Subject: kick-off, reception robot with a screen

A utility company that runs its own customer service halls wants a wheeled reception robot with a touchscreen. It will greet visitors, answer questions, print queue tickets and guide people across one floor. The company owns the machines and pays for every repair. We plan 100 a year, unchanged for five years, at a build cost of 9,000 dollars.

What it must do:
- Fit within 650 x 650 mm on plan and 1,700 mm in height, turn on the spot in a 900 mm circle, and weigh at most 60 kg.
- Travel at 0.5 m/s or more on hard indoor floors, climb 1 in 12 ramps, cross 12 mm door sills, and stop short of stair edges.
- Run 8 hours on a charge at 24 V and 75 W average.
- Hold itself on the ramp without power, yet let one person push a dead robot along the level with 120 N or less.
- Look like a host, with a head that turns at least 40 degrees each way. It carries nothing.
- Survive a visitor leaning with 150 N, straight down, on the screen's surround or on a hand.
- Have an emergency stop to ISO 13850.

What it must fit:
- The customer's touch module, 357 x 207 x 12 mm with four M3 points on 350 x 92. It goes in on site, with its middle 950 to 1,250 mm over the floor.
- 80 mm ticket rolls, which hall staff change without tools.
- The customer's docks: 5 A, contacts 115 and 132 mm over the floor, beacon at 93 mm.

The customer's technicians must be able to change the battery and the navigation sensor without dismantling the upper body.

We have an assembly hall, a general machine shop and an electronics bench. Outside suppliers cover the usual metal, plastics, casting, printing, painting and circuit board work.

**Design reasoning**

**What the hall asks of the machine**

1. **Mass and energy.** My tally of parts comes to about 51 kg, an estimate still to be weighed. I state that mass and size the drives at it. At 45 kg a visitor's lean would all but lift the rear castors: 25 N m of 26. Eight hours at 75 W is 600 Wh. A 24 V, 30 Ah lithium iron phosphate pack holds 720 Wh, or 9.6 hours.

2. **Ramp.** 51 kg x 9.81 x 0.083 = 42 N. At a wheel radius of 90 mm that is 1.9 N m a wheel.

**Turning in 900 mm, and staying on the floor**

3. **The drive axle sits in the middle.** The screen's lower corners reach 317 mm ahead of the axle and 202 mm out, so they sweep a circle of about 750 mm. With drive wheels 150 mm further back and castors only in front, the same corners would sweep about 1,020 mm. That layout loses. Four castors stand at the corners, 316 mm apart across the base and 342 mm along it.

4. **The drive wheels are sprung.** A front castor on a 12 mm sill lifts the chassis at the axle by 12 x 190/342 = 6.7 mm, and rigid drive wheels would hang in the air. Each wheel therefore rides in a milled aluminium carrier on two upright rods, with 12 mm of droop and 18 mm of rise. Two springs of 1.18 N/mm, compressed 40 mm, press each wheel down with 94 N. With its own weight it stands on the floor with 143 N.

5. **Gearmotors.** Two 60 W units lie end to end across the base. 0.19 N m x 50 x 80% = 7.6 N m a wheel, four times what the ramp asks. 60 rpm on a 180 mm wheel gives 0.57 m/s. Two 6005 bearings carry each wheel, so the gearhead sees torque only. At 178 N on a sill the outer bearing takes 178 x 69/30 = 410 N, which is light duty against a static rating of about 6.5 kN.

6. **Brakes are sized from both sides.** 0.06 N m x 50 = 3 N m holds the ramp's 1.9. Pushing against two of them takes 2 x 3/(0.8 x 0.09) = 83 N with the gears' losses, or about 117 N with drag. A brake twice as strong would need 167 N before drag, over the limit.

**Stopping without tipping or falling**

7. **Braking is capped at 1.5 m/s².** With the centre of mass estimated at 390 mm, that makes 51 x 1.5 x 0.39 = 30 N m, against about 35 that lifts the rear castors. The stop takes 106 mm, plus 28 mm for 50 ms of reaction. Eight cliff sensors, two at each castor, give at least 164 mm of warning once the castors trail. Reverse is limited to 0.4 m/s.

**A visitor leaning on the screen or a hand**

8. **Frame.** Bolted 25 mm aluminium profile stands on a 4 mm deck above a 5 mm steel chassis plate. A welded frame would need a jig, and its mounting points couldn't be shifted along a slot.

9. **Screen bay.** Two 12 mm aluminium rails run forward over the front posts. A lean on a lower corner, 202 mm out, puts 150 x 320/235 = 204 N on the nearer rail. That gives 204 x 242 = 49 N m, or 82 MPa in a 25 x 12 section. A 6 mm rail would see about 330 MPa, over its yield. The housing's floor is clamped between the rails and a 4 mm plate. The bezel's opening is 358 x 208, with lugs for the module's four M3 screws.

10. **The arms are fixed.** They carry nothing, so motors would only add cost and repairs. 150 N at the fingertips is 311 mm ahead of the shoulder: 47 N m. Two cheeks on the arm's spigot straddle a steel tongue 26 mm wide and take that torque, at about 33 MPa on the PA12's edge, which yields at some 45. The glued wrist sees 150 x 0.108 = 16 N m; its joint and the elbow's still have to be worked out.

11. **The head turns but doesn't nod.** A 0.7 N m gearmotor through 3 to 1 gears gives 1.9 N m at 90%. A 2.7 kg head at a radius of about 100 mm needs some 0.2 N m to reach 70 degrees a second in 0.2 s. The range is 45 degrees each way, with hard stops at 49. The drive sits down between the shoulders, not in the neck, which keeps the robot to 1,523 mm.

**Skins for 100 a year**

12. **Large covers are thermoformed ABS**, 3 mm thick. Their tools are cheap for their size, and a router cuts the openings.

13. **Four shells are injection moulded:** screen bezel, screen housing and both head halves. They need bosses, ribs and lugs that forming can't give. I estimate 710 dollars a robot with tools, against 2,800 if printed, which would eat almost a third of the cost aim. The housing's vents are routed afterwards, so its mould needs no slides.

14. **Arms, belt, collar and small trim are printed PA12.** There are many different shapes, mostly in ones and twos, and none repays a tool.

**Power, stop and leads**

15. Either contact of the stop button drops two relays in series, which feed the wheels and the neck. Only a separate reset button closes them again. The computers stay on.

16. Most power leads climb one side of the frame and most data leads the other. Each base sensor has its own plug. The head's leads pass through the neck's hollow spindle, bore 22 mm, with plugs of 11 mm at most. The bezel's leads have service loops, so that it can stand 150 mm off while the module is screwed in.

**Making**

- Laser-cut: chassis plate, deck, trays, rails and shoulder plates. Clips, head bracket and neck saddle are also bent.
- Turned: axles, guide rods, pillars, spring caps, neck housing and spindle. The neck gears are hobbed.
- Bought: gearmotors, wheels, castors, bearings, battery, driver, computers, lidar, sensors, displays, printer, ball slide and lock.

**Assembly**

1. Fit rods, pillars, clips, cliff sensors and boards to the chassis plate, then the castor bridges, driver and dock block.
2. Build each wheel drive aside and lower it over its rods. Add bump stops, springs and caps, then strap in the battery.
3. Build the upright frame on the deck, screw it to the pillars, and hang the lidar from below.
4. Fit the waist formers, base covers and skirt, then electronics, printer, bay rails and neck drive.
5. Fit torso, belt, screen housing, bezel, arms and collar.
6. Close the head round its bracket.

**Service**

- Paper: unlock the rear door and draw the printer out 190 mm on its slide.
- Lidar: take off the wheel covers and the front base cover. It comes out downward.
- Battery: take off the wheel covers, rear base cover, dock block and strap. It slides out backward.

**Check against the brief**

- Plan 650 x 650: met, about 554 x 582. Circle of 900: met, about 750. That leaves 68 mm of length and 75 mm of radius for the contact strips. Height 1,700: met, 1,523.
- Mass 60 kg: met on estimate, about 51 kg, with ballast if the parts weigh less.
- Speed: met, 0.57 m/s. Eight hours at 24 V and 75 W: met, 9.6 hours on a new pack. Below 600/720 = 83% of its capacity the pack must be replaced.
- Ramp: met on torque and on holding. Starts up it and stops down it: to be tested at reduced rates. To full ones the slope adds 42 x 0.39 = 16 N m, which is enough to lift two castors. On ramps it therefore brakes at no more than 0.6 m/s², also on the stop button (51 x 0.6 x 0.39 + 16 = 28 N m), and drives at 0.3 m/s to stop within 90 mm. Starts, and stops in reverse, are held to 0.3 m/s², because the front castors lift at about 25 N m: 51 x 0.3 x 0.39 + 16 = 22 N m. It reverses there at 0.2 m/s at most, and stops within 77 mm. The navigation computer knows the ramps from its map, and sets these limits in the motor driver before the robot reaches one.
- 12 mm sill: to be tested when rolling at 0.2 m/s. Missed from rest, where friction in the suspension's bushes cuts the grip and I count on only 6 mm. Stopped at a sill, it backs off 50 mm and takes it at 0.2 m/s; if that test fails, ball bushes on hardened rods must replace the plain ones.
- Pushing a dead robot: missed. About 117 N moves it, but at 1 m up that makes 117 N m, and 51 x 9.81 x 0.152 = 76 N m can tip it over its front castors. The brakes need a sprung hand release, which would leave some 33 N of drag. Its levers, its pull and a grip within reach of whoever pushes have to be worked out. The model below has none of the parts this list still asks for: hand release, contact strips, the stop button's yellow background, and ballast or ball bushes if weighing and tests call for them. All of them hold up its release.
- Stair edges: to be tested, 135 mm of stop in 164 mm of warning.
- Head turn: met, 45 degrees. Look of a host: drawn with face and arms, for the buyer to judge.
- Leaning: to be tested, once the arms' glued joints are worked out. A loaded bezel corner may sink about 4 mm. Tipping is close as well: the lean makes 25 N m. If the robot weighs only 45 kg, the rear castors lift at about 26 N m, which a full stop also reaches. It then rocks on its springs. Ballast low in the base must make up whatever it lacks of 51 kg, which brings the lift back to about 35 N m. I set the braking limit again after weighing.
- Touch module: met, middle at 1,105 mm. Dock heights: met, contacts at 115 and 132 mm, beacon at 93. Dock current: met, 5 A through a 7.5 A fuse, which restores a day's 600 Wh in about 7 hours with the robot on. Paper change: met, with only the door's key. Access to the navigation sensor: met. Battery change: to be tested, because the battery's two plugs sit on its front face and must be reached from the side, over a drive wheel. If a hand can't get there, the plugs must move to another face.
- ISO 13850: missed as drawn. The red button sits on white paint and needs a yellow background. Whether one button, on the back, is within everyone's reach, and whether the relay circuit attains performance level c, must be settled before release.
- Cost: not costed as a whole, so the 9,000 dollars aren't shown; parts, tools and labour must be added up first. The moulded shells, formed covers, profile frame and bought drives serve it.
- Also to be tested: the wall under the neck gear's set screw, the shoulder caps' catches, and the chest computer's lead at its power socket.
- Running into people: missed. There is no bumper, so the robot relies on its sensors. It needs contact strips on the front and rear base covers that trip the stop relays; the front one must reach out past screen and hands, which takes more than 80 mm from the cover at the screen's lower corners, and the rear one leave room for the dock. The strips' shape and wiring, and a safe speed near people, at which the robot stops within their give, have to be worked out.

design.py (build123d, millimetres) builds the pieces and their assembly, and ends with product, the parts list, where each made piece names the folder of its shop programs. Its other words: bodies: what moves as one, the first standing still; joins: how the copies of a body hold; joints: a tree, each at 0 in the pose drawn; after: joints that move first; holds_by: the pair that keeps a setting, or hand, or load; stops: copies that meet at the end of a range; couples: gears, screws, belts and cables; rolls: how it runs on the floor; springs: their two ends; cables: drawn only; order: each copy with the way it comes from, and how far; show: about six seconds of the product at work; along: threaded on before the wire is fixed; yearly: how many are made in a year; spec: the ratings, loads, sizes and flows of such a product; drives: what moves each axis. Part 1 of 5:

FILE: design.py
"""Wheeled reception robot: formed and printed covers on a profile frame, two sprung wheel drives, a turning head."""

import math
from bisect import bisect
from functools import cache
from itertools import accumulate

from build123d import *


# ---------------------------------------------------------------- sizes: skin
# Rows: place along the axis, half width, front (or bottom), back (or top), fullness (2 is an ellipse).
BODY = [
    (40, 269, -282, 256, 2.8), (80, 273, -290, 262, 2.8), (130, 273, -290, 262, 2.8), (200, 268, -288, 252, 2.8),
    (266, 257, -279, 234, 2.7), (330, 232, -258, 206, 2.6), (420, 190, -222, 163, 2.5), (500, 158, -189, 128, 2.5),
    (575, 146, -170, 110, 2.6), (700, 158, -174, 121, 2.7), (850, 173, -177, 141, 2.8), (1000, 182, -177, 157, 2.9),
    (1120, 178, -160, 157, 2.9), (1190, 149, -118, 134, 2.9), (1250, 103, -66, 93, 2.7), (1283, 74, -43, 71, 2.5)]
BELT = [(515, 160, -191, 126, 2.6), (552, 154, -184, 120, 2.6), (601, 153, -180, 118, 2.6), (650, 157, -180, 121, 2.6)]
HEAD = {  # front (-1) and rear (1) half, from crown to seam: y, half width, bottom, top, fullness, lean of the section
    -1: [(-77, 50, 1379, 1459, 2.6, 13), (-74, 72, 1359, 1477, 3, 13), (-71, 90, 1346, 1484, 3.3, 13), (-65, 107, 1336, 1488, 3.4, 13),
         (-53, 121, 1324, 1491, 3.3, 12), (-30, 128, 1311, 1492, 3.2, 8), (-8, 131, 1304, 1493, 3.1, 4), (14, 132, 1302, 1494, 3.1, 0)],
    1: [(115, 30, 1371, 1412, 2.2, 0), (108, 72, 1346, 1439, 2.5, 0), (92, 103, 1324, 1461, 2.7, 0), (66, 123, 1310, 1481, 2.9, 0),
        (38, 130, 1304, 1491, 3, 0), (14, 132, 1302, 1494, 3.1, 0)]}
UPPER_ARM = [(0, 22, -26, 46, 2.4), (60, 23, -28, 42, 2.4), (110, 22, -30, 34, 2.4), (160, 20, -27, 27, 2.4)]
FOREARM = [
    (0, 27, -40, 50, 2.6), (35, 36, -53, 55, 2.5), (90, 40, -58, 57, 2.4), (160, 38, -54, 55, 2.3), (225, 30, -42, 44, 2.2),
    (270, 19, -26, 26, 2.1), (292, 9, -13, 11, 2), (297, 4, -6, 4, 2)]
PALM = [(0, 19, -34, 34, 3), (25, 20, -37, 37, 3), (50, 17, -36, 36, 3), (66, 12, -33, 33, 3)]
WALL, SEAM, BOND = 3, 1, 0.15  # wall of the covers, gap between two of them, room for adhesive
COVER_GAP = 1.5  # between the formed torso and what is bolted to the frame round it
WALL_R, ROOT_R, SHUT_OFF = WALL / 2, 0.8, 4  # mouldings: radii between walls and at the roots of ribs, and the lean where steel shuts on steel
BODY_STATIONS, BELT_STATIONS = range(40, 1301, 20), range(500, 661, 32)  # heights of the lofts' sections

RIM_Z, HEM_Z, WAIST_Z, SHOULDER_TOP, COLLAR_TOP = 60, 267, 575, 1262, 1283
BAND_Z, BAND_H, BAND_END, BAND_LAP = 232, 36, -60, 6
RANGER_Z, RANGER_ANGLES, RANGER = 131, (-40, 0, 40), (62, 30)
REAR_RANGER_ANGLES = (-160, 160)  # these watch the way to the dock
SWITCH_Z, SWITCH_ANGLE, SWITCH_HOLE_D, SWITCH_WELL = 190, 140, 23, (42, 12)  # beside the dock, and sunk under the skin
ARCH_Z, ARCH_OPEN, ARCH_R, ARCH_TRIM, COVER_T = 36, 92, 121, 5, 4
BASE_SCREW_Z, BASE_SCREW_ANGLES = 90, (52.5, 27.5, 122, 148)
COVER_SCREW_ANGLES = (70.5, 111.5)
SKIRT_SCREW_Z, SKIRT_SCREW_ANGLES, SKIRT_SCREW_RISE = 279, (-130, -58, -34, 0, 34, 58, 130, 180), 18
TORSO_SCREW_Z, TORSO_SCREW_ANGLES = 590, (35, 145)  # under the belt
PAD_D, PAD_T = 12, 2  # damping washers behind the formed covers
NAMEPLATE_Z, NAMEPLATE = 316, (110, 64)
BELT_Z, BELT_H, BELT_LUG_X, BELT_SCREW_SEAT, BELT_JOINT = 576.5, 49, 152.5, 3, 100
BELT_RIB, BELT_RIB_H = (160, 14), 3
BELT_LUG_L, BELT_WELL_D, BELT_WELL_L = 14, 6.2, 60  # the way for the belt's screws
BELT_PLAY, BELT_SLIT = 0.35, 0.8  # the belt's two screws take up its play on the waist
BUCKLE_Z, BUCKLE, BUCKLE_FRAME, BUCKLE_RIM, BADGE_D = 580, (114, 108), (98, 158, 125), 4, 68
BLANK_Z, BLANK, TICKET_Z, TICKET = 711, (86, 25), 847, (114, 11)
PIR_Z, PIR_D, STUD_Z = 882, 18, 911
BAY_HOLE_Z, BAY_HOLE = 1055, (300, 184, 22)
LEAD_HOLE_Z, LEAD_HOLE_D = 1178, 14  # for the leads of camera and sensors
DOOR_Z, DOOR, DOOR_LAP = 808, (230, 340, 18), 15  # for the boards and the paper roll
STRIP_Y, STRIP_Z = (-12, 30), (700, 1070)  # behind the torso's seams
HINGE_PITCH, HINGE_PIN, HINGE_GRIP, KNUCKLE_D, KNUCKLE_L, DOOR_STOP, DOOR_SWING = 230, (4, 30), 0.08, 10, 14, 9, 110
HINGE_RAIL_EDGE, HINGE_RAIL_TURN = 32, 36  # its outer edge, from the hinges' axis, stands square to the skin
LOCK_ANGLE, LOCK_HOLE, LOCK_PANEL, LOCK_GRIP, LOCK_CAM = -152, (16.2, 13.7), 6, 16.2, 30  # a 16 mm cam lock
FAN_Z, FAN_Y, STOP_Z, RESET_Z, RESET_SEAL = 875, 128, 1060, 1100, 0.1
FAN_SIDE, FAN_BORE, FAN_PITCH = 60, 57, 50  # a 60 mm fan
COLLAR_T, COLLAR_HEM, BIB_Z, TIE_Z = 3.3, 1250, 1210, 1256
COLLAR_PAD, COLLAR_PAD_ANGLES = (10, 2.2), (-150, -30, 30, 150)  # foam, between the collar and the shells' tops
STUD_D, COLLAR_STUD_Z = (13, 8), (1238, 1225)

SCREEN_AT, SCREEN_LEAN, SCREEN = (0, -247, 1105), 36, (358, 208)  # takes a narrow-bordered 15.6 inch touch module, 357 x 207 x 12
SCREEN_T, SCREEN_BOLTS, SCREEN_LUG, SCREEN_REST, SCREEN_LEG = 12, (350, 92), (11, 14), (40, 12), 2.2
BEZEL_W, BEZEL_TOP, BEZEL_BOTTOM, BEZEL_LIP, BEZEL_DEEP, BEZEL_SEAM = 404, 142, -121, -150, 40, (5, 0.8)
BROW, CAMERA_D, EYE_X, EYE = 124, 26, 95, (76, 19)
LIP_SLOT_Y, LIP_SLOT, LIP_NOTCH_X = -134, (296, 19), 67
LIP_LAND, LIP_RIM_DEEP, LIP_LAND_DEEP = 1.6, 15, 29.5  # the slot's upper edge ends in a rim, its lower one in a flat land
SILL_RIBS, SILL_RIB_T = [(-106, 18), (-119, 22)], 2.2  # place and depth; they carry a lean on the bar over the lip's slot
BEZEL_BOSSES = [(x, y) for x in (-196, 196) for y in (-70, 70)]
HOOD_W, HOOD_FLOOR, HOOD_ROOF, HOOD_FRONT, HOOD_BACK, HOOD_DRAFT = 376, 963, 1196, -320, -70, 0.6
HOOD_R, HOOD_RIBS, HOOD_RIB_FRONT = 10, range(1012, 1117, 26), -225
HOOD_FINS = [(x, 20, 2.4) for x in (68, 118, 126)] + [(x, 36, 1.6) for x in range(141, 175, 11)]  # under the roof: x, drop, width
HOOD_VENT_W, HOOD_VENT_DEEP, HOOD_VENT = 7, 6, [(-98, 1050), (-98, 1128), (-116, 1150)]  # its middle line

SHOULDER_Y, SHOULDER_Z, SHOULDER_D, SHOULDER_END, SPIGOT_D, SPIGOT_HOLE_D = 38, 1171, 82, 234, 46, 50
FOREARM_AT, ELBOW_AT, RING = (232, -165, 1003), (264, -72, 1005), (54, 38, 7)
ARM_WELL_D, SHOULDER_FLOOR = 30, 3.5  # under the shoulder's cap
UPPER_ARM_AT, UPPER_ARM_LEAN, ELBOW_PEG_AT, ELBOW_PEG_D, ARM_WALL = (222, 42, 1012), 6, (224, 42, 1030), 22, 2
ELBOW_PAD_D, ELBOW_WALL = 90, 4  # the forearm's wall is doubled under the upper arm
ELBOW_LEDGE_Z = 1038  # on the torso's side the upper arm ends bluntly, on a level ledge of the forearm
HAND_AT, WRIST_D, FINGER_D, FINGER_PITCH = (228, -165, 1010), 22, 17, 16
CUFF_L, CUFF_STEP, CUFF_W, HAND_RIB, HAND_STUD = 4, 0.5, 1.5, (4, 9, 2), (20, 9, 2)  # rib: from, to, height; stud: from the wrist, diameter, height

NECK_Y, NECK_D, NECK_FOOT, HEAD_FLOOR, SLEEVE_D, SLEEVE_FOOT = 14, 96, 1284, 1304, 89, 1274
FACE_AT, FACE_LEAN, VISOR, VISOR_R = (0, -78, 1420), 13, (212, 124), 420
HEAD_BOSSES, HEAD_BOSS_Y = [(s * x, z) for x, z in ((70, 1321), (114, 1444)) for s in (-1, 1)], -28
HEAD_TAB_Y, HEAD_TAB_BOLTS = 47, [(-22, 1362), (22, 1362)]
EAR_AT, EAR_D, EAR_H, BOOM_D, BOOM_DROOP = (127, NECK_Y, 1404), 68, 18, 4, 29
CAP, CAP_Z, CAP_H, CAP_DIP = (143, 56), 1485, 38, 2.5
CHIN_HOLE_AT, CHIN_HOLE_D, CHIN_HOLE_DEEP = (0, -88, 1340), 2, 10

# ---------------------------------------------------------------- sizes: chassis and wheel drives
CHASSIS_Z, CHASSIS_T, DECK_Z, DECK_T = 30, 5, 258, 4
EDGE_BREAK = 0.3  # chamfer on the cut edges of the plates that a hand can reach
CHASSIS_NOSE, CHASSIS_SIDE, WHEEL_WELL, MOTOR_WINDOW, MOTOR_WINDOW_X = (66, -254), 236, (197, 83), (120, 76, 16), 85
CHASSIS_TOP, DECK_TOP = CHASSIS_Z + CHASSIS_T, DECK_Z + DECK_T
WHEEL_D, WHEEL_W, TRACK, WHEEL_BOLTS = 180, 45, 450, 50
AXLE_Z, DROOP, RISE = WHEEL_D / 2, 12, 18  # a 1 in 12 ramp takes 7 each way; a 15 mm sill takes 8 of droop, and 15 of rise
MOTOR_X, MOTOR_FLANGE, MOTOR_BOLTS, MOTOR_PILOT, MOTOR_SHAFT = 146, (80, 12), 66, 4, 15
MOTOR_ENDS = (58, 117, 131, 144)  # of gearhead, motor, brake and encoder, behind the flange's face
CARRIER = (144, 80, 50)
WHEEL_BEARING, SPACER_L, SEAT_FIT = (25, 47, 12), 18, 0.01  # 6005, on a k5 seat
SEAT_DEEP, SEAT_SHOULDER = MOTOR_PILOT + 2 * WHEEL_BEARING[2] + SPACER_L, 42
AXLE_FLANGE, AXLE_FLANGE_D, AXLE_PILOT = (54, 64), 66, 30  # from and to, along the axle from the motor's face
ROD_D, ROD_PLAY, ROD_Y, BUSH_D, BUSH_FLANGE, BUMP_T = 12, 0.1, 58, 14, (20, 1), 6
ROD_SPIGOT, ROD_TAP_DEEP, TOMMY_D = (9, 4.5), 20, 4
# 1.18 N/mm: 143 N on each drive wheel, 115 N at full droop and 178 N on a sill; the castors carry the rest.
SPRING_OD, SPRING_WIRE, SPRING_COILS, SPRING_FREE, SPRING_FITTED = 26, 2, 10, 100, 60
ROD_X, SPRING_Z = MOTOR_X + CARRIER[2] / 2, AXLE_Z + CARRIER[1] / 2
BUMP_Z = SPRING_Z + BUSH_FLANGE[1] + RISE
ROD_L, SPRING_CAP_T = SPRING_Z + SPRING_FITTED - CHASSIS_TOP, 5
CASTOR_D, CASTOR_W, CASTOR_H, CASTOR_TRAIL, CASTOR_HUB, CASTOR_AXLE_D = 75, 25, 100, 30, 32, 8
CASTOR_PLATE, CASTOR_T, CASTOR_BOLTS, CASTOR_RACE = (77, 67), 2.5, (61.5, 51.5), (50, 9)
CASTOR_X, CASTOR_Y, CASTOR_ROOM = 158, (-182, 160), CASTOR_TRAIL + CASTOR_D / 2 + 3.5
BRIDGE_T, BRIDGE_W, BRIDGE_END, BRIDGE_HORN, BRIDGE_BOLTS, BRIDGE_SPACER_D = 5, 84, 238, 80, (160, 60), 16
BRIDGE_TOP = CASTOR_H + BRIDGE_T
BATTERY, BATTERY_Y, MAT_T, STRAP_T, STRAP_W, STRAP_BOLT_X = (250, 126, 140), 152, 6, 2, 40, 138
BATTERY_Z = BRIDGE_TOP + MAT_T - 2  # the strap squeezes the foam mat by a third
DRIVER_BOLTS, LIDAR_Y, LIDAR_BOLTS, LIDAR_PLATE, LIDAR_PLATE_BOLT_X = (110, 50), -205, 56, (116, 70), 50
# Two cliff sensors at each castor see the floor ahead of it and outboard of the tyre: 164 of warning or more at any angle, for a stop of 135.
CLIFFS = [(-64, 83, 45), (87, -38, 70)]  # from each castor's axis: outboard, toward that end of the base, and degrees turned outboard
CLIFF_DIP, CLIFF_H, CLIFF_BOLTS, CLIFF_EAR_W = 30, 20, [(-16, -5.5), (-16, 5.5)], 24
JUNCTION, JUNCTION_Y, JUNCTION_BOLTS = (76, 28), (-238, 98), (67, 19)
JUNCTION_SOCKETS, JUNCTION_TRUNK = [(8 * k, 6.5) for k in range(-3, 4)], (0, -8)
BOARD, BOARD_Y, BOARD_T, STANDOFF_H = (210, 90), -89, 1.6, 8
BOARD_BOLTS = [(x, y) for x in (-100, 0, 100) for y in (-40, 40)]
TERMINALS = {  # the middles of the power board's keyed sockets
    "charge": (-86, 36), "battery": (-66, 36), "switch": (-32, 36), "motors": (27, 36), "neck": (56, 36), "stop": (86, 36),
    "chest": (-59, -39), "navigation": (-13, -39), "printer": (42, -39), "5 V": (88, -39)}
SOCKET_PEGS = {  # their holes, and where these lie from the socket's middle: Molex Mega-Fit, JST VH, Molex Micro-Fit
    "switch": (3, [(3.2, -6.2), (3.2, 6.2)]), "printer": (1.45, [(-3.48, 3.4)]),
    **{name: (1.27, [(-4.5, 1.96), (4.5, 1.96)]) for name in ("chest", "navigation")}}
PILLAR_D, PILLARS = 16, [(x, y) for x in (-120, 120) for y in (-100, 72)]
GROMMETS = [(-90, -10), (90, -10)]
CLIP_T, CLIP_W, CLIP_FOOT, BASE_CLIP_REACH = 3, 14, 20, 46
DOCK, DOCK_Z, DOCK_FACE, DOCK_T, DOCK_BOLTS = (100, 66, 8), 109, 262, 13, [(-32, 228), (32, 228)]
CONTACT, CONTACT_Z, CONTACT_BOLTS, RECEIVER_Z, RECEIVER_D = (80, 10, 6), (115, 132), 60, 93, 18
CONTACT_SUNK, CONTACT_WASHER, CONTACT_POST_H, LOCK_WASHER = 3, (3.2, 9, 0.8), 15, (3.1, 6.2, 0.8)  # ISO 7093, DIN 127 B
LUG, LUG_BARREL, LUG_SLEEVE = (3.2, 5.7, 0.75), (3.3, 4.2, 9), (4.3, 5, 15)  # an M3 ring terminal; diameter, start and end of barrel and sleeve

# ---------------------------------------------------------------- sizes: frame
PROFILE, GROOVE, GROOVE_LIP, CORE_D = 25, 6.2, 1.8, 5  # slot 6, for M5 hammer nuts
POST_X, FRONT_Y, REAR_Y = 117.5, -62.5, 30
FRONT_TOP, REAR_TOP = HOOD_FLOOR + WALL, 1125
CROSSBAR_L, SIDEBAR_L = 2 * POST_X - PROFILE, REAR_Y - FRONT_Y - PROFILE
SLIDE_BAR, SLIDE, SLIDE_Y, SLIDE_WALL, SLIDE_TRAVEL = 770, (45, 250, 12.7), -10, 1.2, 190  # the printer draws out through the door
FRONT_BARS, REAR_BARS, SIDE_BARS = (SLIDE_BAR, 925), (SLIDE_BAR,), (470, FRONT_TOP - PROFILE / 2)
TOP_BAR, TAP_DEEP = REAR_TOP - PROFILE / 2, 18
LARGE_WASHER = (6.4, 18, 1.6)  # ISO 7093: it spans a groove, and bears on the profile's solid corners
CORNER, CORNER_T, CORNER_HOLE = 32, 4, 21
NECK_POST_Z, NECK_POST_Y = (1068, 1156), REAR_Y - PROFILE
FRONT_FACE, REAR_FACE = FRONT_Y - PROFILE / 2, REAR_Y + PROFILE / 2
RAIL_T, RAIL_Y, RAIL_BOLTS, HOOD_BOLTS = 12, (-286, 13), (-38, 5), (-278, -235, -192)
BAY_PLATE, BAY_PLATE_Y, BAY_PLATE_T = (354, 114), -239, 4  # under the housing's floor, behind the bezel's lip
SHOULDER_PLATE_T, SHOULDER_BOLTS, SHOULDER_PIN, TONGUE_W = 8, (990, 1110), (5, 16), 26
ARM_BOLTS, ARM_PLATE_T, TONGUE_PLAY = (14, 14), 2, 0.5
FORMER_Z, FORMER_BOLT_Z, FORMER_PEG_Z, SPEAKER_AT, SPEAKER_BOLTS = (558, 600), 570, 590, (0, -156, 604), 42
PLATE_T, TRAY, TRAY_Z, TRAY_BOLTS, TRAY_NOTCH = 3, (270, 258), 751, (632, 776), (116, 100)  # the printer passes the notch
MODULES = {  # middle (x, z), width, height
    "Chest computer": ((-52, 705), 146, 102), "Navigation computer": ((74, 704), 85, 120),
    "Sensor controller": ((97, 833), 71, 85), "Amplifier": ((-97, 830), 50, 70)}
SHELF, SHELF_Y, SHELF_BOLTS, PRINTER_Y, PRINTER_BOLTS = (104, 265), -17.5, [(0, -10), (0, 75)], -120, (80, 44)
SLIDE_Z = SLIDE_BAR + PROFILE / 2
SHELF_Z = SLIDE_Z + SLIDE[2]

# ---------------------------------------------------------------- sizes: neck drive
SADDLE_T, SADDLE_W, SADDLE_LEG, SADDLE_END, SADDLE_BOLT_X = 4, 72, 44, 72, 60
HOUSING_D, HOUSING_H, HOUSING_BORE = 68, 53, 50.4
NECK_BEARING = (40, 52, 7)
HOUSING_Z = NECK_POST_Z[1] + SADDLE_T
HOUSING_TOP, NECK_SEAT = HOUSING_Z + HOUSING_H, 2 * NECK_BEARING[2] + SPACER_L
HOUSING_BOLT_R, HOUSING_BOLT_ANGLES = 30, (-30, 30, 150, 210)  # the front two heads are the hard stops
NECK_DOWEL, NECK_DOWEL_DEEP, NECK_MOTOR_PILOT = (3, 10), 7.5, 12.1  # these set the gears' centres
NECK_DOWEL_SLOT = (4.5, 3.05)  # for the second dowel, along the line to the first: it only keeps the motor plate from turning
SPINDLE_FOOT, SPINDLE_BORE, SPINDLE_MOUTH, SPINDLE_COLLAR, SPINDLE_BOLT_R = NECK_SEAT + 5, 22, (32, 10), (44, 8), 15.5
MODULE, GEAR_TEETH, PINION_TEETH, GEAR_W, BACKLASH = 1, 72, 24, 6, 0.1
GEAR_HUB, PINION_HUB, MAGNET_R = (54, 12), (18, 8), 29
GEAR_Z, GEAR_CENTRES = HOUSING_TOP + SPINDLE_COLLAR[1], MODULE * (GEAR_TEETH + PINION_TEETH) / 2
NECK_MOTOR_OFF, NECK_MOTOR_RING, COLLAR_BOLT_X, HOME_BOLT_X = 7, 15.5, 62, 43
HEAD_FLOOR_T, BRACKET_T, BRACKET_W, DISPLAY_DEEP, DISPLAY_BOLTS = 6, 3, 70, 34, (50, 50)

# ---------------------------------------------------------------- helpers
UP, DOWN, FORWARD, BACK, RIGHT = Vector(0, 0, 1), Vector(0, 0, -1), Vector(0, -1, 0), Vector(0, 1, 0), Vector(1, 0, 0)
ON, MIDDLE, UNDER = ((Align.CENTER, Align.CENTER, end) for end in (Align.MIN, Align.CENTER, Align.MAX))
CUT, KEEP = Mode.SUBTRACT, Mode.INTERSECT
SIDES = (-1, 1)
CLEAR = {3: 3.4, 4: 4.5, 5: 5.5, 6: 6.6, 8: 9}  # clearance holes
PITCH = {3: 0.5, 4: 0.7, 5: 0.8, 6: 1, 8: 1.25}
SINK_D, SINK_DEEP, PILOT_D, INSERT_D = 6.72, 0.3, 2.4, 4  # M3 countersink, pilot of a 2.9 thread-forming screw, hole of an M3 insert


def sin(degrees):
    return math.sin(math.radians(degrees))


def cos(degrees):
    return math.cos(math.radians(degrees))


def tan(degrees):
    return math.tan(math.radians(degrees))


def aim(point, way, across=None):
    """A place at point whose z points along way."""
    return Plane(origin=point, x_dir=across, z_dir=way).location


def lift(places, by):
    return [at * Pos(0, 0, by) for at in places]


def upward(points, z):
    return [Pos(x, y, z) for x, y in points]


def downward(points, z):
    return [aim((x, y, z), DOWN, RIGHT) for x, y in points]


def grid(size, middle=(0, 0)):
    return [(middle[0] + i * size[0] / 2, middle[1] + j * size[1] / 2) for i in SIDES for j in SIDES]


def block(x=(-400, 400), y=(-400, 400), z=(0, 1600)):
    return Solid.make_box(x[1] - x[0], y[1] - y[0], z[1] - z[0], Plane((x[0], y[0], z[0])))


def blend(rows, at):
    """The row at this place, on a curve through the rows that never overshoots them."""
    rates = [[(v - u) / (b[0] - a[0]) for u, v in zip(a, b)] for a, b in zip(rows, rows[1:])]
    slopes = [rates[0], *([2 * p * q / (p + q) if p * q > 0 else 0 for p, q in zip(a, b)] for a, b in zip(rates, rates[1:])), rates[-1]]
    if not rows[0][0] < at < rows[-1][0]:
        end = 0 if at <= rows[0][0] else -1
        return [v + s * (at - rows[end][0]) for v, s in zip(rows[end], slopes[end])]
    k = bisect([r[0] for r in rows], at) - 1
    h = rows[k + 1][0] - rows[k][0]
    t = (at - rows[k][0]) / h
    return [(1 + 2 * t) * (1 - t) ** 2 * a + t * (1 - t) ** 2 * h * p + t * t * (3 - 2 * t) * b + t * t * (t - 1) * h * q
            for a, b, p, q in zip(rows[k], rows[k + 1], slopes[k], slopes[k + 1])]


def rim(row, angle, middle=0):
    """The point of a row's outline at an angle from the front; the outline is widest at middle."""
    z, half, front, back, n = row
    r = (abs(sin(angle)) ** n + abs(cos(angle)) ** n) ** (-1 / n)
    return Vector(half * sin(angle) * r, middle + (front - middle if cos(angle) > 0 else middle - back) * cos(angle) * r, z)


def level_ring(z, angles, inset=0, rows=BODY):
    """Points and outward normals of the skin at one height, for a skin that lies inset further in."""
    below, row, above = (blend(rows, z + step) for step in (-0.5, 0, 0.5))
    normals = [(rim(row, a + 0.1) - rim(row, a - 0.1)).cross(rim(above, a) - rim(below, a)).normalized() for a in angles]
    return [(rim(row, a) - n * inset, n) for a, n in zip(angles, normals)]


def spot(z, angle, rise=None):
    """A place on the skin, with x level and z outward: square to the skin, or rising by so many degrees."""
    point, normal = level_ring(z, [angle])[0]
    level = Vector(normal.X, normal.Y).normalized()
    return aim(point, normal if rise is None else level * cos(rise) + UP * sin(rise), UP.cross(level))


def lofted(rings):
    return Solid.make_loft([Wire([Edge.make_spline(ring, periodic=True, parameters=list(range(len(ring) + 1)))]) for ring in rings])


@cache
def sections(belt):
    return [level_ring(z, [90 + 7.5 * k for k in range(48)], 0, BELT if belt else BODY) for z in (BELT_STATIONS if belt else BODY_STATIONS)]


def skin_rings(inset, belt=False):
    return [[p - Vector(n.X, n.Y) * (inset / (1 - n.Z ** 2)) for p, n in ring] for ring in sections(belt)]


@cache
def skin(inset=0, belt=False):
    """The body (or the belt) as one solid; inset is measured square to the skin."""
    return lofted(skin_rings(inset, belt))


def layer(outer, inner, within, belt=False):
    """What lies between two insets of the skin, inside the solid within."""
    return (skin(outer, belt) & within) - skin(inner, belt)


def stations(rows, count):
    """Rows at even steps along the curve through the given ones."""
    steps = [math.hypot(b[0] - a[0], max(abs(v - u) for u, v in zip(a[1:4], b[1:4]))) for a, b in zip(rows, rows[1:])]
    run = [(s, *row) for s, row in zip([0, *accumulate(steps)], rows)]
    return [blend(run, run[-1][0] * k / (count - 1))[1:] for k in range(count)]


def shrink(value, start, end, wall):
    """Where a value lies when both ends of its span are drawn in by wall."""
    return value + wall * (start + end - 2 * value) / (end - start)


def limb_ring(row, rows, wall):
    """The outline of one station, drawn in by wall where the limb is widest."""
    half, low, high = max(r[1] for r in rows), min(r[2] for r in rows), max(r[3] for r in rows)
    row = 0, shrink(row[1], -half, half, wall), shrink(row[2], low, high, wall), shrink(row[3], low, high, wall), row[4]
    return [rim(row, 15 + 11.25 * j, (row[2] + row[3]) / 2) for j in range(32)]


def grown_ring(row, grow):
    """The outline of a limb's row, so much larger all round."""
    row = 0, row[1] + grow, row[2] - grow, row[3] + grow, row[4]
    return limb_ring(row, [row], 0)


def smooth(rows, plane, wall=0, count=20):
    """A limb lofted through its rows along the plane's z; with a wall, the room inside it."""
    return lofted([[plane.from_local_coords(p + UP * shrink(row[0], rows[0][0], rows[-1][0], wall)) for p in limb_ring(row, rows, wall)]
                   for row in stations(rows, count)])


def prism(face, plane, start, end):
    """A sketch's face, laid on a plane and drawn out between two distances along its normal."""
    return Solid.extrude(plane.offset(start) * face, plane.z_dir * (end - start))


def tapered(start, end):
    """The solid between two faces with like outlines."""
    return Solid.make_loft([start.outer_wire(), end.outer_wire()], ruled=True)


def wedge(start, end):
    """The flat-sided solid between two rectangles."""
    return ConvexPolyhedron([Vector(corner) for face in (start, end) for corner in face.vertices()], align=Align.NONE, mode=Mode.PRIVATE).solid()


def cone(at, radius, length, draft):
    """A boss or a hole that starts at a place and widens by its draft along z, or against z if length is negative."""
    return at * turned([(0, 0), (radius, 0), (radius + abs(length) * tan(draft), length), (0, length)])


def oblong(width, height, radius=None, grow=0):
    """A rectangle with round corners, or with round ends."""
    with BuildSketch() as outline:
        if radius:
            RectangleRounded(width + 2 * grow, height + 2 * grow, radius + grow)
        elif width == height:
            Circle(width / 2 + grow)
        else:
            SlotOverall(width + 2 * grow, height + 2 * grow)
    return outline.face()


def facing(z, turn=0, offset=0):
    """An upright plane through the body's axis that faces the front, or so many degrees round to the right."""
    across = Vector(cos(turn), sin(turn))
    return Plane(across * offset + UP * z, across, (sin(turn), -cos(turn), 0))


def twelve_arcs(points):
    return Face(Wire([Edge.make_three_point_arc(*points[k:k + 3]) for k in range(0, 24, 2)]))


def plan_outline(z, inset):
    """The body's plan at one height."""
    return twelve_arcs([Vector(p.X, p.Y) for p, _ in level_ring(z, range(0, 361, 15), inset)])


def turned(points):
    """A solid of revolution about z, from (radius, z) corners."""
    with BuildPart() as piece:
        with BuildSketch(Plane.XZ):
            Polygon(*points, align=None)
        revolve(axis=Axis.Z)
    return piece.part


def bent(path, thickness, width):
    """A strip bent along a middle line of (x, z) corners, with an inside radius of one thickness."""
    with BuildPart() as strip:
        with BuildSketch(Plane.XZ):
            with BuildLine():
                FilletPolyline(*path, radius=1.5 * thickness)
            trace(line_width=thickness)
        extrude(amount=width / 2, both=True)
    return strip.part


def hat(end, leg, height, thickness):
    """The middle line of a hat section that stands on z = 0 and clears height inside."""
    half = [(end, thickness / 2), (leg, thickness / 2), (leg, height + thickness / 2)]
    return [(-x, z) for x, z in half] + half[::-1]


def drill(places, diameter, depth=None):
    """Holes at these places in the piece that is being built: through, or so deep."""
    with Locations(*places):
        Cylinder(diameter / 2, depth or 400, align=UNDER if depth else MIDDLE, mode=CUT)


def tap_hole(places, thread, depth):
    """Blind tapped holes: the thread, a plain end at the core's size, and the drill's point."""
    core = (thread - PITCH[thread]) / 2 + (0.025 if thread == 8 else 0)
    floor = depth + 3 * PITCH[thread]
    with Locations(*places):
        add(turned([(0, 0), (0, -floor - 0.6 * core), (core, -floor), (core, -depth), (thread / 2, -depth), (thread / 2, 0)]), mode=CUT)


def sink(places):
    """Countersunk holes for M3."""
    with Locations(*places):
        small, big = CLEAR[3] / 2, SINK_D / 2
        add(turned([(0, -7), (small, -7), (small, small - big - SINK_DEEP), (big, -SINK_DEEP), (big, 2), (0, 2)]), mode=CUT)


# ---------------------------------------------------------------- frames that pieces are built and placed on
SCREEN_PLANE = Plane(SCREEN_AT, RIGHT, (0, -cos(SCREEN_LEAN), sin(SCREEN_LEAN)))
FACE_PLANE = Plane(FACE_AT, -RIGHT, (0, cos(FACE_LEAN), -sin(FACE_LEAN)))  # z runs back through the head
DRIVES = [aim((s * MOTOR_X, 0, AXLE_Z), RIGHT * s, BACK * s) for s in SIDES]  # on the motor's face, z along the axle
RODS = [(s * ROD_X, t * ROD_Y) for s in SIDES for t in SIDES]
CASTORS = [Pos(s * CASTOR_X, y, CASTOR_H) for y in CASTOR_Y for s in SIDES]
CASTOR_FORKS = [at * Rot(0, 0, -90) for at in CASTORS]  # the wheels trail behind
NECK = Pos(0, NECK_Y)
HOUSING_BOLTS = [(HOUSING_BOLT_R * cos(a), HOUSING_BOLT_R * sin(a)) for a in HOUSING_BOLT_ANGLES]
NECK_DOWELS = [(s * HOUSING_BOLT_R, 0) for s in SIDES]
SPINDLE_BOLTS = [(SPINDLE_BOLT_R * cos(a), SPINDLE_BOLT_R * sin(a)) for a in range(45, 360, 90)]
NECK_MOTOR_BOLTS = [(NECK_MOTOR_RING * cos(a), GEAR_CENTRES + NECK_MOTOR_OFF + NECK_MOTOR_RING * sin(a)) for a in (90, 210, 330)]
LIDAR_SCREWS = [(LIDAR_BOLTS / 2 * cos(a), LIDAR_BOLTS / 2 * sin(a)) for a in (30, 150, 270)]
BASE_SPOTS = [spot(BASE_SCREW_Z, s * a, 0) for a in BASE_SCREW_ANGLES for s in SIDES]
COVER_SPOTS = [spot(BASE_SCREW_Z, s * a, 0) for s in SIDES for a in COVER_SCREW_ANGLES]
SKIRT_SPOTS = [spot(SKIRT_SCREW_Z, a, SKIRT_SCREW_RISE) for a in SKIRT_SCREW_ANGLES]
TORSO_SPOTS = [spot(TORSO_SCREW_Z, s * a, 0) for a in TORSO_SCREW_ANGLES for s in SIDES]
RANGER_SPOTS = [spot(RANGER_Z, a, 0) for a in RANGER_ANGLES + REAR_RANGER_ANGLES]
SWITCH_PLACE = spot(SWITCH_Z, SWITCH_ANGLE, 0) * Pos(0, 0, -SWITCH_WELL[1])
LOCK_PLACE = spot(DOOR_Z, LOCK_ANGLE) * Pos(0, 0, 1)
BRIDGES = [aim((0, y, CASTOR_H), UP, RIGHT * s) for s, y in zip(SIDES, CASTOR_Y)]  # y points outward
BRIDGE_SPACERS = [p for y in CASTOR_Y for p in grid(BRIDGE_BOLTS, (0, y))]
JUNCTIONS = [aim((0, y, CHASSIS_TOP + STANDOFF_H), UP, RIGHT * s) for s, y in zip(SIDES, JUNCTION_Y)]
CLIFF_PLACES = [aim((s * (CASTOR_X + out), y + end * along, CHASSIS_TOP), UP, (s * sin(turn), end * cos(turn), 0))
                for end, y in zip(SIDES, CASTOR_Y) for out, along, turn in CLIFFS for s in SIDES]
COLLAR_STUDS = [spot(z, 0) * Pos(0, 0, COLLAR_T) for z in COLLAR_STUD_Z]
NAMEPLATE_SPOT, STOP_SPOT, RESET_SPOT = spot(NAMEPLATE_Z, 0), spot(STOP_Z, 180, 0), spot(RESET_Z, 180, 0) * Pos(0, 0, RESET_SEAL)
FAN_PLACE = aim((0, FAN_Y, FAN_Z), FORWARD, RIGHT)
SPEAKER_PLACE = aim(SPEAKER_AT, FORWARD, RIGHT)
BADGE_PLACE = aim((0, blend(BELT, BUCKLE_Z)[2] + 1, BUCKLE_Z), (0, -cos(4), sin(4)), RIGHT)
DISPLAY_PLACE = FACE_PLANE.location * Pos(0, 0, DISPLAY_DEEP)
BELT_LUGS = [aim((s * BELT_LUG_X, 0, BELT_Z), BACK) for s in SIDES]


def standing(at, floor):
    """The place of a cover's clip: on the floor under the screw at, with x pointing outward."""
    out = Plane(at).z_dir
    return aim((at.position.X, at.position.Y, floor), UP, Vector(out.X, out.Y).normalized())


# Middle lines of the clips, whose screws enter the covers at x = 0, and where their feet are screwed down.
CLIP_DEEP, BASE_CLIP_H, BASE_CLIP_FOOT = WALL + PAD_T + CLIP_T / 2, BASE_SCREW_Z - CHASSIS_TOP, -BASE_CLIP_REACH
BASE_CLIP = [(BASE_CLIP_FOOT - 7, CLIP_T / 2), (BASE_CLIP_FOOT + 10, CLIP_T / 2), (-CLIP_DEEP, BASE_CLIP_H - 14), (-CLIP_DEEP, BASE_CLIP_H + 6)]
SKIRT_TAB = (-CLIP_DEEP * cos(SKIRT_SCREW_RISE), SKIRT_SCREW_Z - DECK_TOP - CLIP_DEEP * sin(SKIRT_SCREW_RISE))
SKIRT_CLIP_FOOT = SKIRT_TAB[0] + (SKIRT_TAB[1] - CLIP_T / 2) * sin(SKIRT_SCREW_RISE) / cos(SKIRT_SCREW_RISE) - CLIP_FOOT
SKIRT_CLIP = [
    (SKIRT_CLIP_FOOT - 7, CLIP_T / 2), (SKIRT_CLIP_FOOT + CLIP_FOOT, CLIP_T / 2),
    (SKIRT_TAB[0] - 6 * sin(SKIRT_SCREW_RISE), SKIRT_TAB[1] + 6 * cos(SKIRT_SCREW_RISE))]
BRIDGE_CLIP_FOOT = -CLIP_DEEP - CLIP_FOOT
BRIDGE_CLIP = [(BRIDGE_CLIP_FOOT - 7, CLIP_T / 2), (-CLIP_DEEP, CLIP_T / 2), (-CLIP_DEEP, BASE_SCREW_Z - BRIDGE_TOP - 6)]
BRIDGE_CLIPS = [standing(at, BRIDGE_TOP) for at in BASE_SPOTS]  # they hang down from the bridges, and the castors swing under them
BASE_CLIPS = [standing(at, CHASSIS_TOP) for at in COVER_SPOTS]
SKIRT_CLIPS = [standing(at, DECK_TOP) for at in SKIRT_SPOTS]
STRAP_PATH = hat(STRAP_BOLT_X + 10, BATTERY[0] / 2 + STRAP_T, BATTERY_Z + BATTERY[2] - BRIDGE_TOP, STRAP_T)
SADDLE_PATH = hat(SADDLE_END, SADDLE_LEG, NECK_POST_Z[1] - REAR_TOP, SADDLE_T)
BRACKET_PLACE = aim((0, NECK_Y, HEAD_FLOOR + HEAD_FLOOR_T), UP, FORWARD)
BRACKET_FACE = [(BRACKET_PLACE.inverse() * DISPLAY_PLACE * Pos(0, v, BRACKET_T / 2)).position for v in (-45, DISPLAY_BOLTS[1] / 2 + 12)]
BRACKET_TAB = NECK_Y - HEAD_TAB_Y + BRACKET_T / 2
BRACKET_PATH = [(BRACKET_TAB, 62), (BRACKET_TAB, BRACKET_T / 2), (36, BRACKET_T / 2), *[(p.X, p.Z) for p in BRACKET_FACE]]


# ---------------------------------------------------------------- chassis
def chassis_quarter(end):
    """The plate's corners from the front (0) or rear (1) to the right wheel well: an ear under each cliff sensor, and the castor between them."""
    out, (ahead, beside) = SIDES[end], CLIFF_PLACES[4 * end + 1:4 * end + 4:2]
    ears = [(at * Pos(0, s * out * CLIFF_EAR_W / 2)).position for at, s in ((ahead, 1), (beside, 1), (beside, -1))]
    first, *second = [(p.X, p.Y) for p in ears]
    return [first, (CASTOR_X, CASTOR_Y[end]), *second, (CHASSIS_SIDE, out * WHEEL_WELL[1]), (WHEEL_WELL[0], out * WHEEL_WELL[1])]


def make_chassis_plate(milled=True):
    corners = [CHASSIS_NOSE, *chassis_quarter(0), *chassis_quarter(1)[::-1]]
    with BuildPart() as plate:
        with BuildSketch() as outline:
            Polygon((0, corners[0][1]), *corners, (0, corners[-1][1]), align=None)
            with Locations(*[(CASTOR_X, y) for y in CASTOR_Y]):  # the castors swing in these
                Circle(CASTOR_ROOM, mode=CUT)
            fillet([v for v in outline.vertices() if v.X > 1], 5)
            with Locations((MOTOR_WINDOW_X, 0)):  # lets air up to the gear motor
                RectangleRounded(*MOTOR_WINDOW, mode=CUT)
            mirror(about=Plane.YZ)
        extrude(amount=CHASSIS_T)
        if milled:
            chamfer(plate.faces().filter_by(Plane.XY).edges(), EDGE_BREAK)
        drill(PILLARS, CLEAR[8])
        drill(RODS, ROD_SPIGOT[0])  # reamed in one jig, at the pitch of the carriers' bushes
        drill(BRIDGE_SPACERS, CLEAR[6])
        drill([at * Pos(BASE_CLIP_FOOT, 0) for at in BASE_CLIPS] + DOCK_BOLTS, 5)
        drill([(x, y + BOARD_Y) for x, y in BOARD_BOLTS] + [at * Pos(*p) for at in CLIFF_PLACES for p in CLIFF_BOLTS], 3)
        drill([at * Pos(*p) for at in JUNCTIONS for p in grid(JUNCTION_BOLTS)], 3)
    return plate.part


def make_castor_bridge():
    """Stands on four spacers, and carries two castors out to the corners of the base, and the four clips of a base cover."""
    side = BRIDGE_W / 2
    with BuildPart() as bridge:
        with BuildSketch() as outline:
            half = [(BRIDGE_END - 38, -side), (BRIDGE_END, -30), (BRIDGE_END, -16), (BRIDGE_END - 35, 36), (128, BRIDGE_HORN), (114, BRIDGE_HORN), (104, side)]
            Polygon(*half, *[(-x, y) for x, y in half[::-1]], align=None)
            fillet(outline.vertices(), 5)
            RectangleRounded(90, 36, 10, mode=CUT)
        extrude(amount=BRIDGE_T)
        drill(grid(BRIDGE_BOLTS), 6)
        drill([p for s in SIDES for p in grid(CASTOR_BOLTS, (s * CASTOR_X, 0))], 8)
        drill([(s * STRAP_BOLT_X, 0) for s in SIDES], 5)  # the rear bridge carries the battery
        drill(grid(DRIVER_BOLTS), 4)  # the front one the motor driver
        drill([BRIDGES[k // 4].inverse() * at * Pos(BRIDGE_CLIP_FOOT, 0) for k, at in enumerate(BRIDGE_CLIPS)], 5)
    return bridge.part


def make_battery_strap():
    with BuildPart() as strap:
        add(bent(STRAP_PATH, STRAP_T, STRAP_W))
        drill([(s * STRAP_BOLT_X, 0) for s in SIDES], CLEAR[5])
    return strap.part


def make_battery_mat():
    with BuildPart() as mat:
        with BuildSketch():
            RectangleRounded(BATTERY[0] - 12, BRIDGE_W - 4, 6)
        extrude(amount=MAT_T)
        drill(grid(BRIDGE_BOLTS), 10)  # clear of the screws' tips
    return mat.part


def make_base_clip():
    with BuildPart() as clip:
        add(bent(BASE_CLIP, CLIP_T, CLIP_W))
        drill([(BASE_CLIP_FOOT, 0)], CLEAR[5])
        drill([BASE_CLIPS[0].inverse() * COVER_SPOTS[0]], 3, 12)
    return clip.part


def make_bridge_clip():
    with BuildPart() as clip:
        add(bent(BRIDGE_CLIP, CLIP_T, CLIP_W))
        drill([(BRIDGE_CLIP_FOOT, 0)], CLEAR[5])
        drill([BRIDGE_CLIPS[0].inverse() * BASE_SPOTS[0]], 3, 12)
    return clip.part


def make_skirt_clip():
    with BuildPart() as clip:
        add(bent(SKIRT_CLIP, CLIP_T, CLIP_W))
        drill([(SKIRT_CLIP_FOOT, 0)], CLEAR[4])
        drill([SKIRT_CLIPS[0].inverse() * SKIRT_SPOTS[0]], 3, 12)
    return clip.part


def make_pillar():
    length = DECK_Z - CHASSIS_TOP
    with BuildPart() as pillar:
        Cylinder(PILLAR_D / 2, length, align=ON)
        chamfer(pillar.edges().filter_by(GeomType.CIRCLE), 0.5)
        tap_hole([aim((0, 0, length), UP), aim((0, 0, 0), DOWN)], 8, ROD_TAP_DEEP)
    return pillar.part


def make_deck():
    with BuildPart() as deck:
        with BuildSketch():
            add(plan_outline(DECK_TOP, WALL + 2))
            with Locations((0, 140), (0, -125)):  # these let air up from the base
                SlotOverall(170, 56, mode=CUT)
            with Locations(*[(s * 185, 0) for s in SIDES]):
                SlotOverall(130, 56, rotation=90, mode=CUT)
        extrude(amount=DECK_T)
        drill(PILLARS, CLEAR[8])
        drill(GROMMETS, 25)
        drill([(s * POST_X, y) for s in SIDES for y in (FRONT_Y, REAR_Y)], CLEAR[6])
        drill([(x, y + LIDAR_Y) for x, y in LIDAR_SCREWS], 7)  # room for the heads of the lidar's screws
        drill([(s * LIDAR_PLATE_BOLT_X, LIDAR_Y) for s in SIDES], 4)
        drill([at * Pos(SKIRT_CLIP_FOOT, 0, -DECK_TOP) for at in SKIRT_CLIPS], 4)
    return deck.part


def make_lidar_plate():
    """It is screwed on from below, so that the lidar comes out with only the base's front cover off."""
    with BuildPart() as plate:
        with BuildSketch():
            RectangleRounded(*LIDAR_PLATE, 16)
        extrude(amount=PLATE_T)
        drill(LIDAR_SCREWS, CLEAR[3])
        drill([(s * LIDAR_PLATE_BOLT_X, 0) for s in SIDES], CLEAR[4])
    return plate.part


def make_dock_block():
    """Insulates the charging contacts, and carries the receiver of the dock's beacon."""
    back = DOCK_FACE - DOCK_T
    with BuildPart() as dock:
        add(block((-49, 49), (back - 32, back + 5), (CHASSIS_TOP, CHASSIS_TOP + 5)))
        add(block((-49, 49), (back, back + 5), (CHASSIS_TOP, DOCK_Z)))
        add(prism(oblong(*DOCK, grow=-0.7), facing(DOCK_Z, 180), back, DOCK_FACE))
        for s in SIDES:  # gussets
            with BuildSketch(Plane.YZ.offset(s * 46)):
                Polygon((back - 32, CHASSIS_TOP + 5), (back, CHASSIS_TOP + 5), (back, DOCK_Z), align=None)
            extrude(amount=2, both=True)
        drill([(x, y, CHASSIS_TOP + 5) for x, y in DOCK_BOLTS], CLEAR[5], 6)
        drill([aim((0, DOCK_FACE, RECEIVER_Z), BACK)], RECEIVER_D + 2 * BOND, DOCK_T)
        drill([aim((s * CONTACT_BOLTS / 2, DOCK_FACE, z), BACK) for s in SIDES for z in CONTACT_Z], CLEAR[3], DOCK_T)
        add([prism(oblong(*CONTACT[:2], grow=0.2), facing(z, 180), DOCK_FACE - CONTACT_SUNK, DOCK_FACE) for z in CONTACT_Z], mode=CUT)
        drill([aim((0, DOCK_FACE, z), BACK) for z in CONTACT_Z], 7.5, DOCK_T)  # the contacts' posts pass freely
    return dock.part


def make_charging_contact():
    """Two screws hold it in its pocket. The current leaves by a brass post in its middle, with only metal in the lug's clamp."""
    with BuildPart() as contact:
        with BuildSketch():
            SlotOverall(*CONTACT[:2])
        extrude(amount=CONTACT[2])
        drill([(k * CONTACT_BOLTS / 2, 0) for k in (-1, 0, 1)], 3)
    return contact.part


def make_power_board():
    with BuildPart() as board:
        Box(*BOARD, BOARD_T, align=ON)
        drill(BOARD_BOLTS, 3.2)
        for name, (diameter, pegs) in SOCKET_PEGS.items():
            drill([Pos(TERMINALS[name]) * Pos(*p) for p in pegs], diameter)
    return board.part


def make_junction_board():
    """One at each end of the base: seven sensors plug into it, and a trunk takes each signal to its own input of the sensor controller."""
    with BuildPart() as board:
        Box(*JUNCTION, BOARD_T, align=ON)
        drill(grid(JUNCTION_BOLTS), 3.2)
    return board.part


# ---------------------------------------------------------------- wheel drive: z along the axle, from the motor's face
def make_wheel_carrier():
    long, high, deep = CARRIER
    bore, shoulder = WHEEL_BEARING[1] / 2, SEAT_SHOULDER / 2
    with BuildPart() as carrier:
        Box(long, high, deep, align=ON)
        add(turned([(0, 0), (bore + 0.5, 0), (bore, 0.5), (bore, SEAT_DEEP), (shoulder, SEAT_DEEP), (shoulder, deep), (0, deep)]), mode=CUT)
        tap_hole([aim((x, y, 0), DOWN) for x, y in grid((MOTOR_BOLTS, MOTOR_BOLTS))], 5, 15)
        drill([aim((s * ROD_Y, 0, deep / 2), BACK) for s in SIDES], BUSH_D)
    return carrier.part


SPACERS = {  # bore and outside
    "wheel": (WHEEL_BEARING[1] - 5, WHEEL_BEARING[1] - 0.2), "axle": (WHEEL_BEARING[0] + 0.2, WHEEL_BEARING[0] + 5),
    "neck": (NECK_BEARING[1] - 5, NECK_BEARING[1] - 0.2)}


def spacer(bore, outside):
    with BuildPart() as ring:
        with BuildSketch():
            Circle(outside / 2)
            Circle(bore / 2, mode=CUT)
        extrude(amount=SPACER_L)
    return ring.part


def make_wheel_spacer():
    return spacer(*SPACERS["wheel"])


def make_axle_spacer():
    """Lies between the inner rings. Each bearing is pressed on last, by a sleeve that bears on both its rings."""
    return spacer(*SPACERS["axle"])


AXLE_GROOVE = (23.9, 1.3)  # DIN 471, 25 x 1.2
AXLE_R = (WHEEL_BEARING[0] + SEAT_FIT) / 2

AXLE_OUTLINE = [
    (AXLE_R - 0.5, 0.5), (AXLE_R, 1), (AXLE_R, SEAT_DEEP), (15, SEAT_DEEP), (15, AXLE_FLANGE[0]),
    (AXLE_FLANGE_D / 2, AXLE_FLANGE[0]), (AXLE_FLANGE_D / 2, AXLE_FLANGE[1]), (AXLE_PILOT / 2, AXLE_FLANGE[1]),
    (AXLE_PILOT / 2, AXLE_FLANGE[1] + 3.5), (AXLE_PILOT / 2 - 0.5, AXLE_FLANGE[1] + 4)]
AXLE_BOLTS = [(WHEEL_BOLTS / 2 * cos(a), WHEEL_BOLTS / 2 * sin(a)) for a in range(45, 360, 90)]
KEYWAY = (5, MOTOR_SHAFT / 2 + 2.3)  # DIN 6885


def circlip_groove(groove, top):
    return turned([(groove[0] / 2, top), (groove[0] / 2, top - groove[1]), (groove[0] / 2 + 3, top - groove[1]), (groove[0] / 2 + 3, top)])


def make_axle():
    with BuildPart() as axle:
        add(turned([(MOTOR_SHAFT / 2, AXLE_OUTLINE[0][1]), *AXLE_OUTLINE, (MOTOR_SHAFT / 2, AXLE_OUTLINE[-1][1])]))
        add(circlip_groove(AXLE_GROOVE, MOTOR_PILOT), mode=CUT)
        add(block((0, KEYWAY[1]), (-KEYWAY[0] / 2, KEYWAY[0] / 2), (0, 80)), mode=CUT)
        drill(AXLE_BOLTS, 6)
    return axle.part


ROD_R, SPIGOT_R = (ROD_D - ROD_PLAY) / 2, ROD_SPIGOT[0] / 2 - 0.01
ROD_FOOT = [(SPIGOT_R - 0.5, -ROD_SPIGOT[1]), (SPIGOT_R, 0.5 - ROD_SPIGOT[1]), (SPIGOT_R, 0)]
TOMMY_HOLE = aim((ROD_R, 0, ROD_L - 29), RIGHT)  # a bar through it holds the rod while its lower screw is tightened; the cap covers it


def make_guide_rod():
    with BuildPart() as rod:
        add(turned([(0, -ROD_SPIGOT[1]), *ROD_FOOT, (ROD_R, 0), (ROD_R, ROD_L - 0.5), (ROD_R - 0.5, ROD_L), (0, ROD_L)]))
        tap_hole([aim((0, 0, ROD_L), UP), aim((0, 0, -ROD_SPIGOT[1]), DOWN)], 6, ROD_TAP_DEEP)
        drill([TOMMY_HOLE], TOMMY_D)
    return rod.part


def make_spring():
    with BuildPart() as spring:
        with BuildSketch():
            Circle(SPRING_OD / 2)
            Circle(SPRING_OD / 2 - SPRING_WIRE, mode=CUT)
        extrude(amount=SPRING_FITTED)
    return spring.part


SPRING_CAP_NOSE = SPRING_Z + SPRING_FITTED - BUMP_Z - BUMP_T  # guides the spring, and backs the bump stop
NOSE_R, SPRING_CAP_R = BUSH_FLANGE[0] / 2, SPRING_OD / 2 + 0.5
SPRING_CAP_OUTLINE = [
    (NOSE_R - 0.5, -SPRING_CAP_NOSE), (NOSE_R, 0.5 - SPRING_CAP_NOSE), (NOSE_R, 0), (SPRING_CAP_R, 0),
    (SPRING_CAP_R, SPRING_CAP_T - 0.5), (SPRING_CAP_R - 0.5, SPRING_CAP_T)]


def make_spring_cap():
    with BuildPart() as cap:
        add(turned([(0, -SPRING_CAP_NOSE), *SPRING_CAP_OUTLINE, (0, SPRING_CAP_T)]))
        drill([(0, 0, 0)], ROD_D, SPRING_CAP_NOSE)
        drill([(0, 0)], CLEAR[6])
    return cap.part


BUFFER_T = AXLE_Z - CARRIER[1] / 2 - BUSH_FLANGE[1] - DROOP - CHASSIS_TOP


def rubber_ring(radius, thickness):
    with BuildPart() as ring:
        Cylinder(radius, thickness, align=ON)
        drill([(0, 0)], ROD_D - 0.5)  # grips the guide rod
    return ring.part


def make_buffer():
    return rubber_ring(13, BUFFER_T)


def make_bump_stop():
    return rubber_ring(NOSE_R, BUMP_T)


# ---------------------------------------------------------------- frame
def profile_corners():
    """The outline of the 25 x 25 profile, counterclockwise."""
    out, lip = PROFILE / 2, PROFILE / 2 - GROOVE_LIP
    half = [(out, out - 1), (out, GROOVE / 2), (lip, GROOVE / 2), (lip, 5.8), (8, 5.8), (5.8, 3.5)]
    side = [(x, -y) for x, y in half] + half[::-1]
    return [(x * cos(a) - y * sin(a), x * sin(a) + y * cos(a)) for a in range(0, 360, 90) for x, y in side]


def profile(length, tapped=(), across_x=(), across_y=(), bolt=6):
    """A length of profile along z; tapped: the ends (0, 1) with M6; across: the heights of its cross holes."""
    with BuildPart() as bar:
        with BuildSketch():
            Polygon(*profile_corners(), align=None)
            Circle(CORE_D / 2, mode=CUT)
        extrude(amount=length)
        for end in tapped:
            drill([aim((0, 0, end * length), UP if end else DOWN)], 6, TAP_DEEP)
        for at in [aim((0, 0, z), RIGHT) for z in across_x] + [aim((0, 0, z), BACK) for z in across_y]:
            drill([at], CLEAR[bolt])
    return bar.part


POST_HOLES = [z - DECK_TOP for z in (*SIDE_BARS, FORMER_PEG_Z)]
PROFILES = {
    "front post": dict(length=FRONT_TOP - DECK_TOP, tapped=(0,), across_x=[z - DECK_TOP for z in FRONT_BARS], across_y=POST_HOLES),
    "rear post": dict(length=REAR_TOP - DECK_TOP, tapped=(0,), across_x=[z - DECK_TOP for z in REAR_BARS], across_y=POST_HOLES),
    "crossbar": dict(length=CROSSBAR_L, tapped=(0, 1)),
    "side bar": dict(length=SIDEBAR_L, tapped=(0, 1)),
    "neck post": dict(length=NECK_POST_Z[1] - NECK_POST_Z[0], tapped=(1,), across_y=[TOP_BAR - NECK_POST_Z[0]], bolt=5)}


def make_front_post():
    return profile(**PROFILES["front post"])


def make_rear_post():
    return profile(**PROFILES["rear post"])


def make_crossbar():
    return profile(**PROFILES["crossbar"])


def make_side_bar():
    return profile(**PROFILES["side bar"])


def make_neck_post():
    return profile(**PROFILES["neck post"])


def make_bay_rail():
    with BuildPart() as rail:
        with BuildSketch():
            with Locations((0, sum(RAIL_Y) / 2)):
                RectangleRounded(PROFILE, RAIL_Y[1] - RAIL_Y[0], 4)
        extrude(amount=RAIL_T)
        drill([(0, y) for y in RAIL_BOLTS], CLEAR[5])
        drill([(0, y) for y in HOOD_BOLTS], 5)
    return rail.part


def make_bay_plate(milled=True):
    """Hangs from the rails, with the housing's floor between, and reaches out under the side walls, which bring a lean on the bezel down to it."""
    with BuildPart() as plate:
        with BuildSketch(), Locations((0, BAY_PLATE_Y)):
            RectangleRounded(*BAY_PLATE, 6)
        extrude(amount=BAY_PLATE_T)
        if milled:
            chamfer(plate.faces().filter_by(Plane.XY).edges(), EDGE_BREAK)
        drill([(s * POST_X, y) for s in SIDES for y in HOOD_BOLTS], CLEAR[5])
    return plate.part


SHOULDER_PIN_AT = (0, REAR_TOP + SHOULDER_PIN[0] / 2 - SHOULDER_Z)  # it rests on the post's end


def make_shoulder_plate():
    """x runs back and y up, from the shoulder's middle. The arm's spigot straddles the tongue at its top."""
    post, foot, tongue = REAR_Y - SHOULDER_Y, SHOULDER_BOLTS[0] - SHOULDER_Z - 12, TONGUE_W / 2
    with BuildPart() as plate:
        with BuildSketch() as outline:
            Polygon((post - 12, foot), (post + 12, foot), (post + 12, -70), (tongue, -50), (tongue, 20), (-tongue, 20), (-tongue, -26), (post - 12, -42), align=None)
            fillet(outline.vertices(), 3)
        extrude(amount=SHOULDER_PLATE_T)
        drill([(post, z - SHOULDER_Z) for z in SHOULDER_BOLTS], CLEAR[5])
        drill(grid(ARM_BOLTS), 5)
        drill([SHOULDER_PIN_AT], SHOULDER_PIN[0])
    return plate.part


def make_arm_plate():
    """Spreads the pull of the arm's four screws over the floor of their well."""
    with BuildPart() as plate:
        Cylinder(ARM_WELL_D / 2 - 0.3, ARM_PLATE_T, align=ON)
        drill(grid(ARM_BOLTS), CLEAR[5])
    return plate.part


def module_bolts(name):
    middle, width, height = MODULES[name]
    return grid((width - 8, height - 8), middle)


def make_board_tray():
    with BuildPart() as tray:
        with BuildSketch() as outline:
            Rectangle(*TRAY)
            with Locations((0, (TRAY[1] - TRAY_NOTCH[1]) / 2)):
                Rectangle(*TRAY_NOTCH, mode=CUT)
            fillet(outline.vertices(), 5)
        extrude(amount=PLATE_T)
        drill([(s * POST_X, z - TRAY_Z) for s in SIDES for z in TRAY_BOLTS], CLEAR[5])
        drill([(x, z - TRAY_Z) for name in MODULES for x, z in module_bolts(name)], 3)
    return tray.part


def make_printer_shelf():
    with BuildPart() as shelf:
        with BuildSketch():
            with Locations((0, SHELF_Y)):
                RectangleRounded(*SHELF, 8)
        extrude(amount=PLATE_T)
        drill(SHELF_BOLTS + grid(PRINTER_BOLTS, (0, PRINTER_Y)), CLEAR[4])
        drill([(s * (SHELF[0] / 2 - 16), SHELF_Y + SHELF[1] / 2 - 18) for s in SIDES], 22)  # for two fingers
    return shelf.part
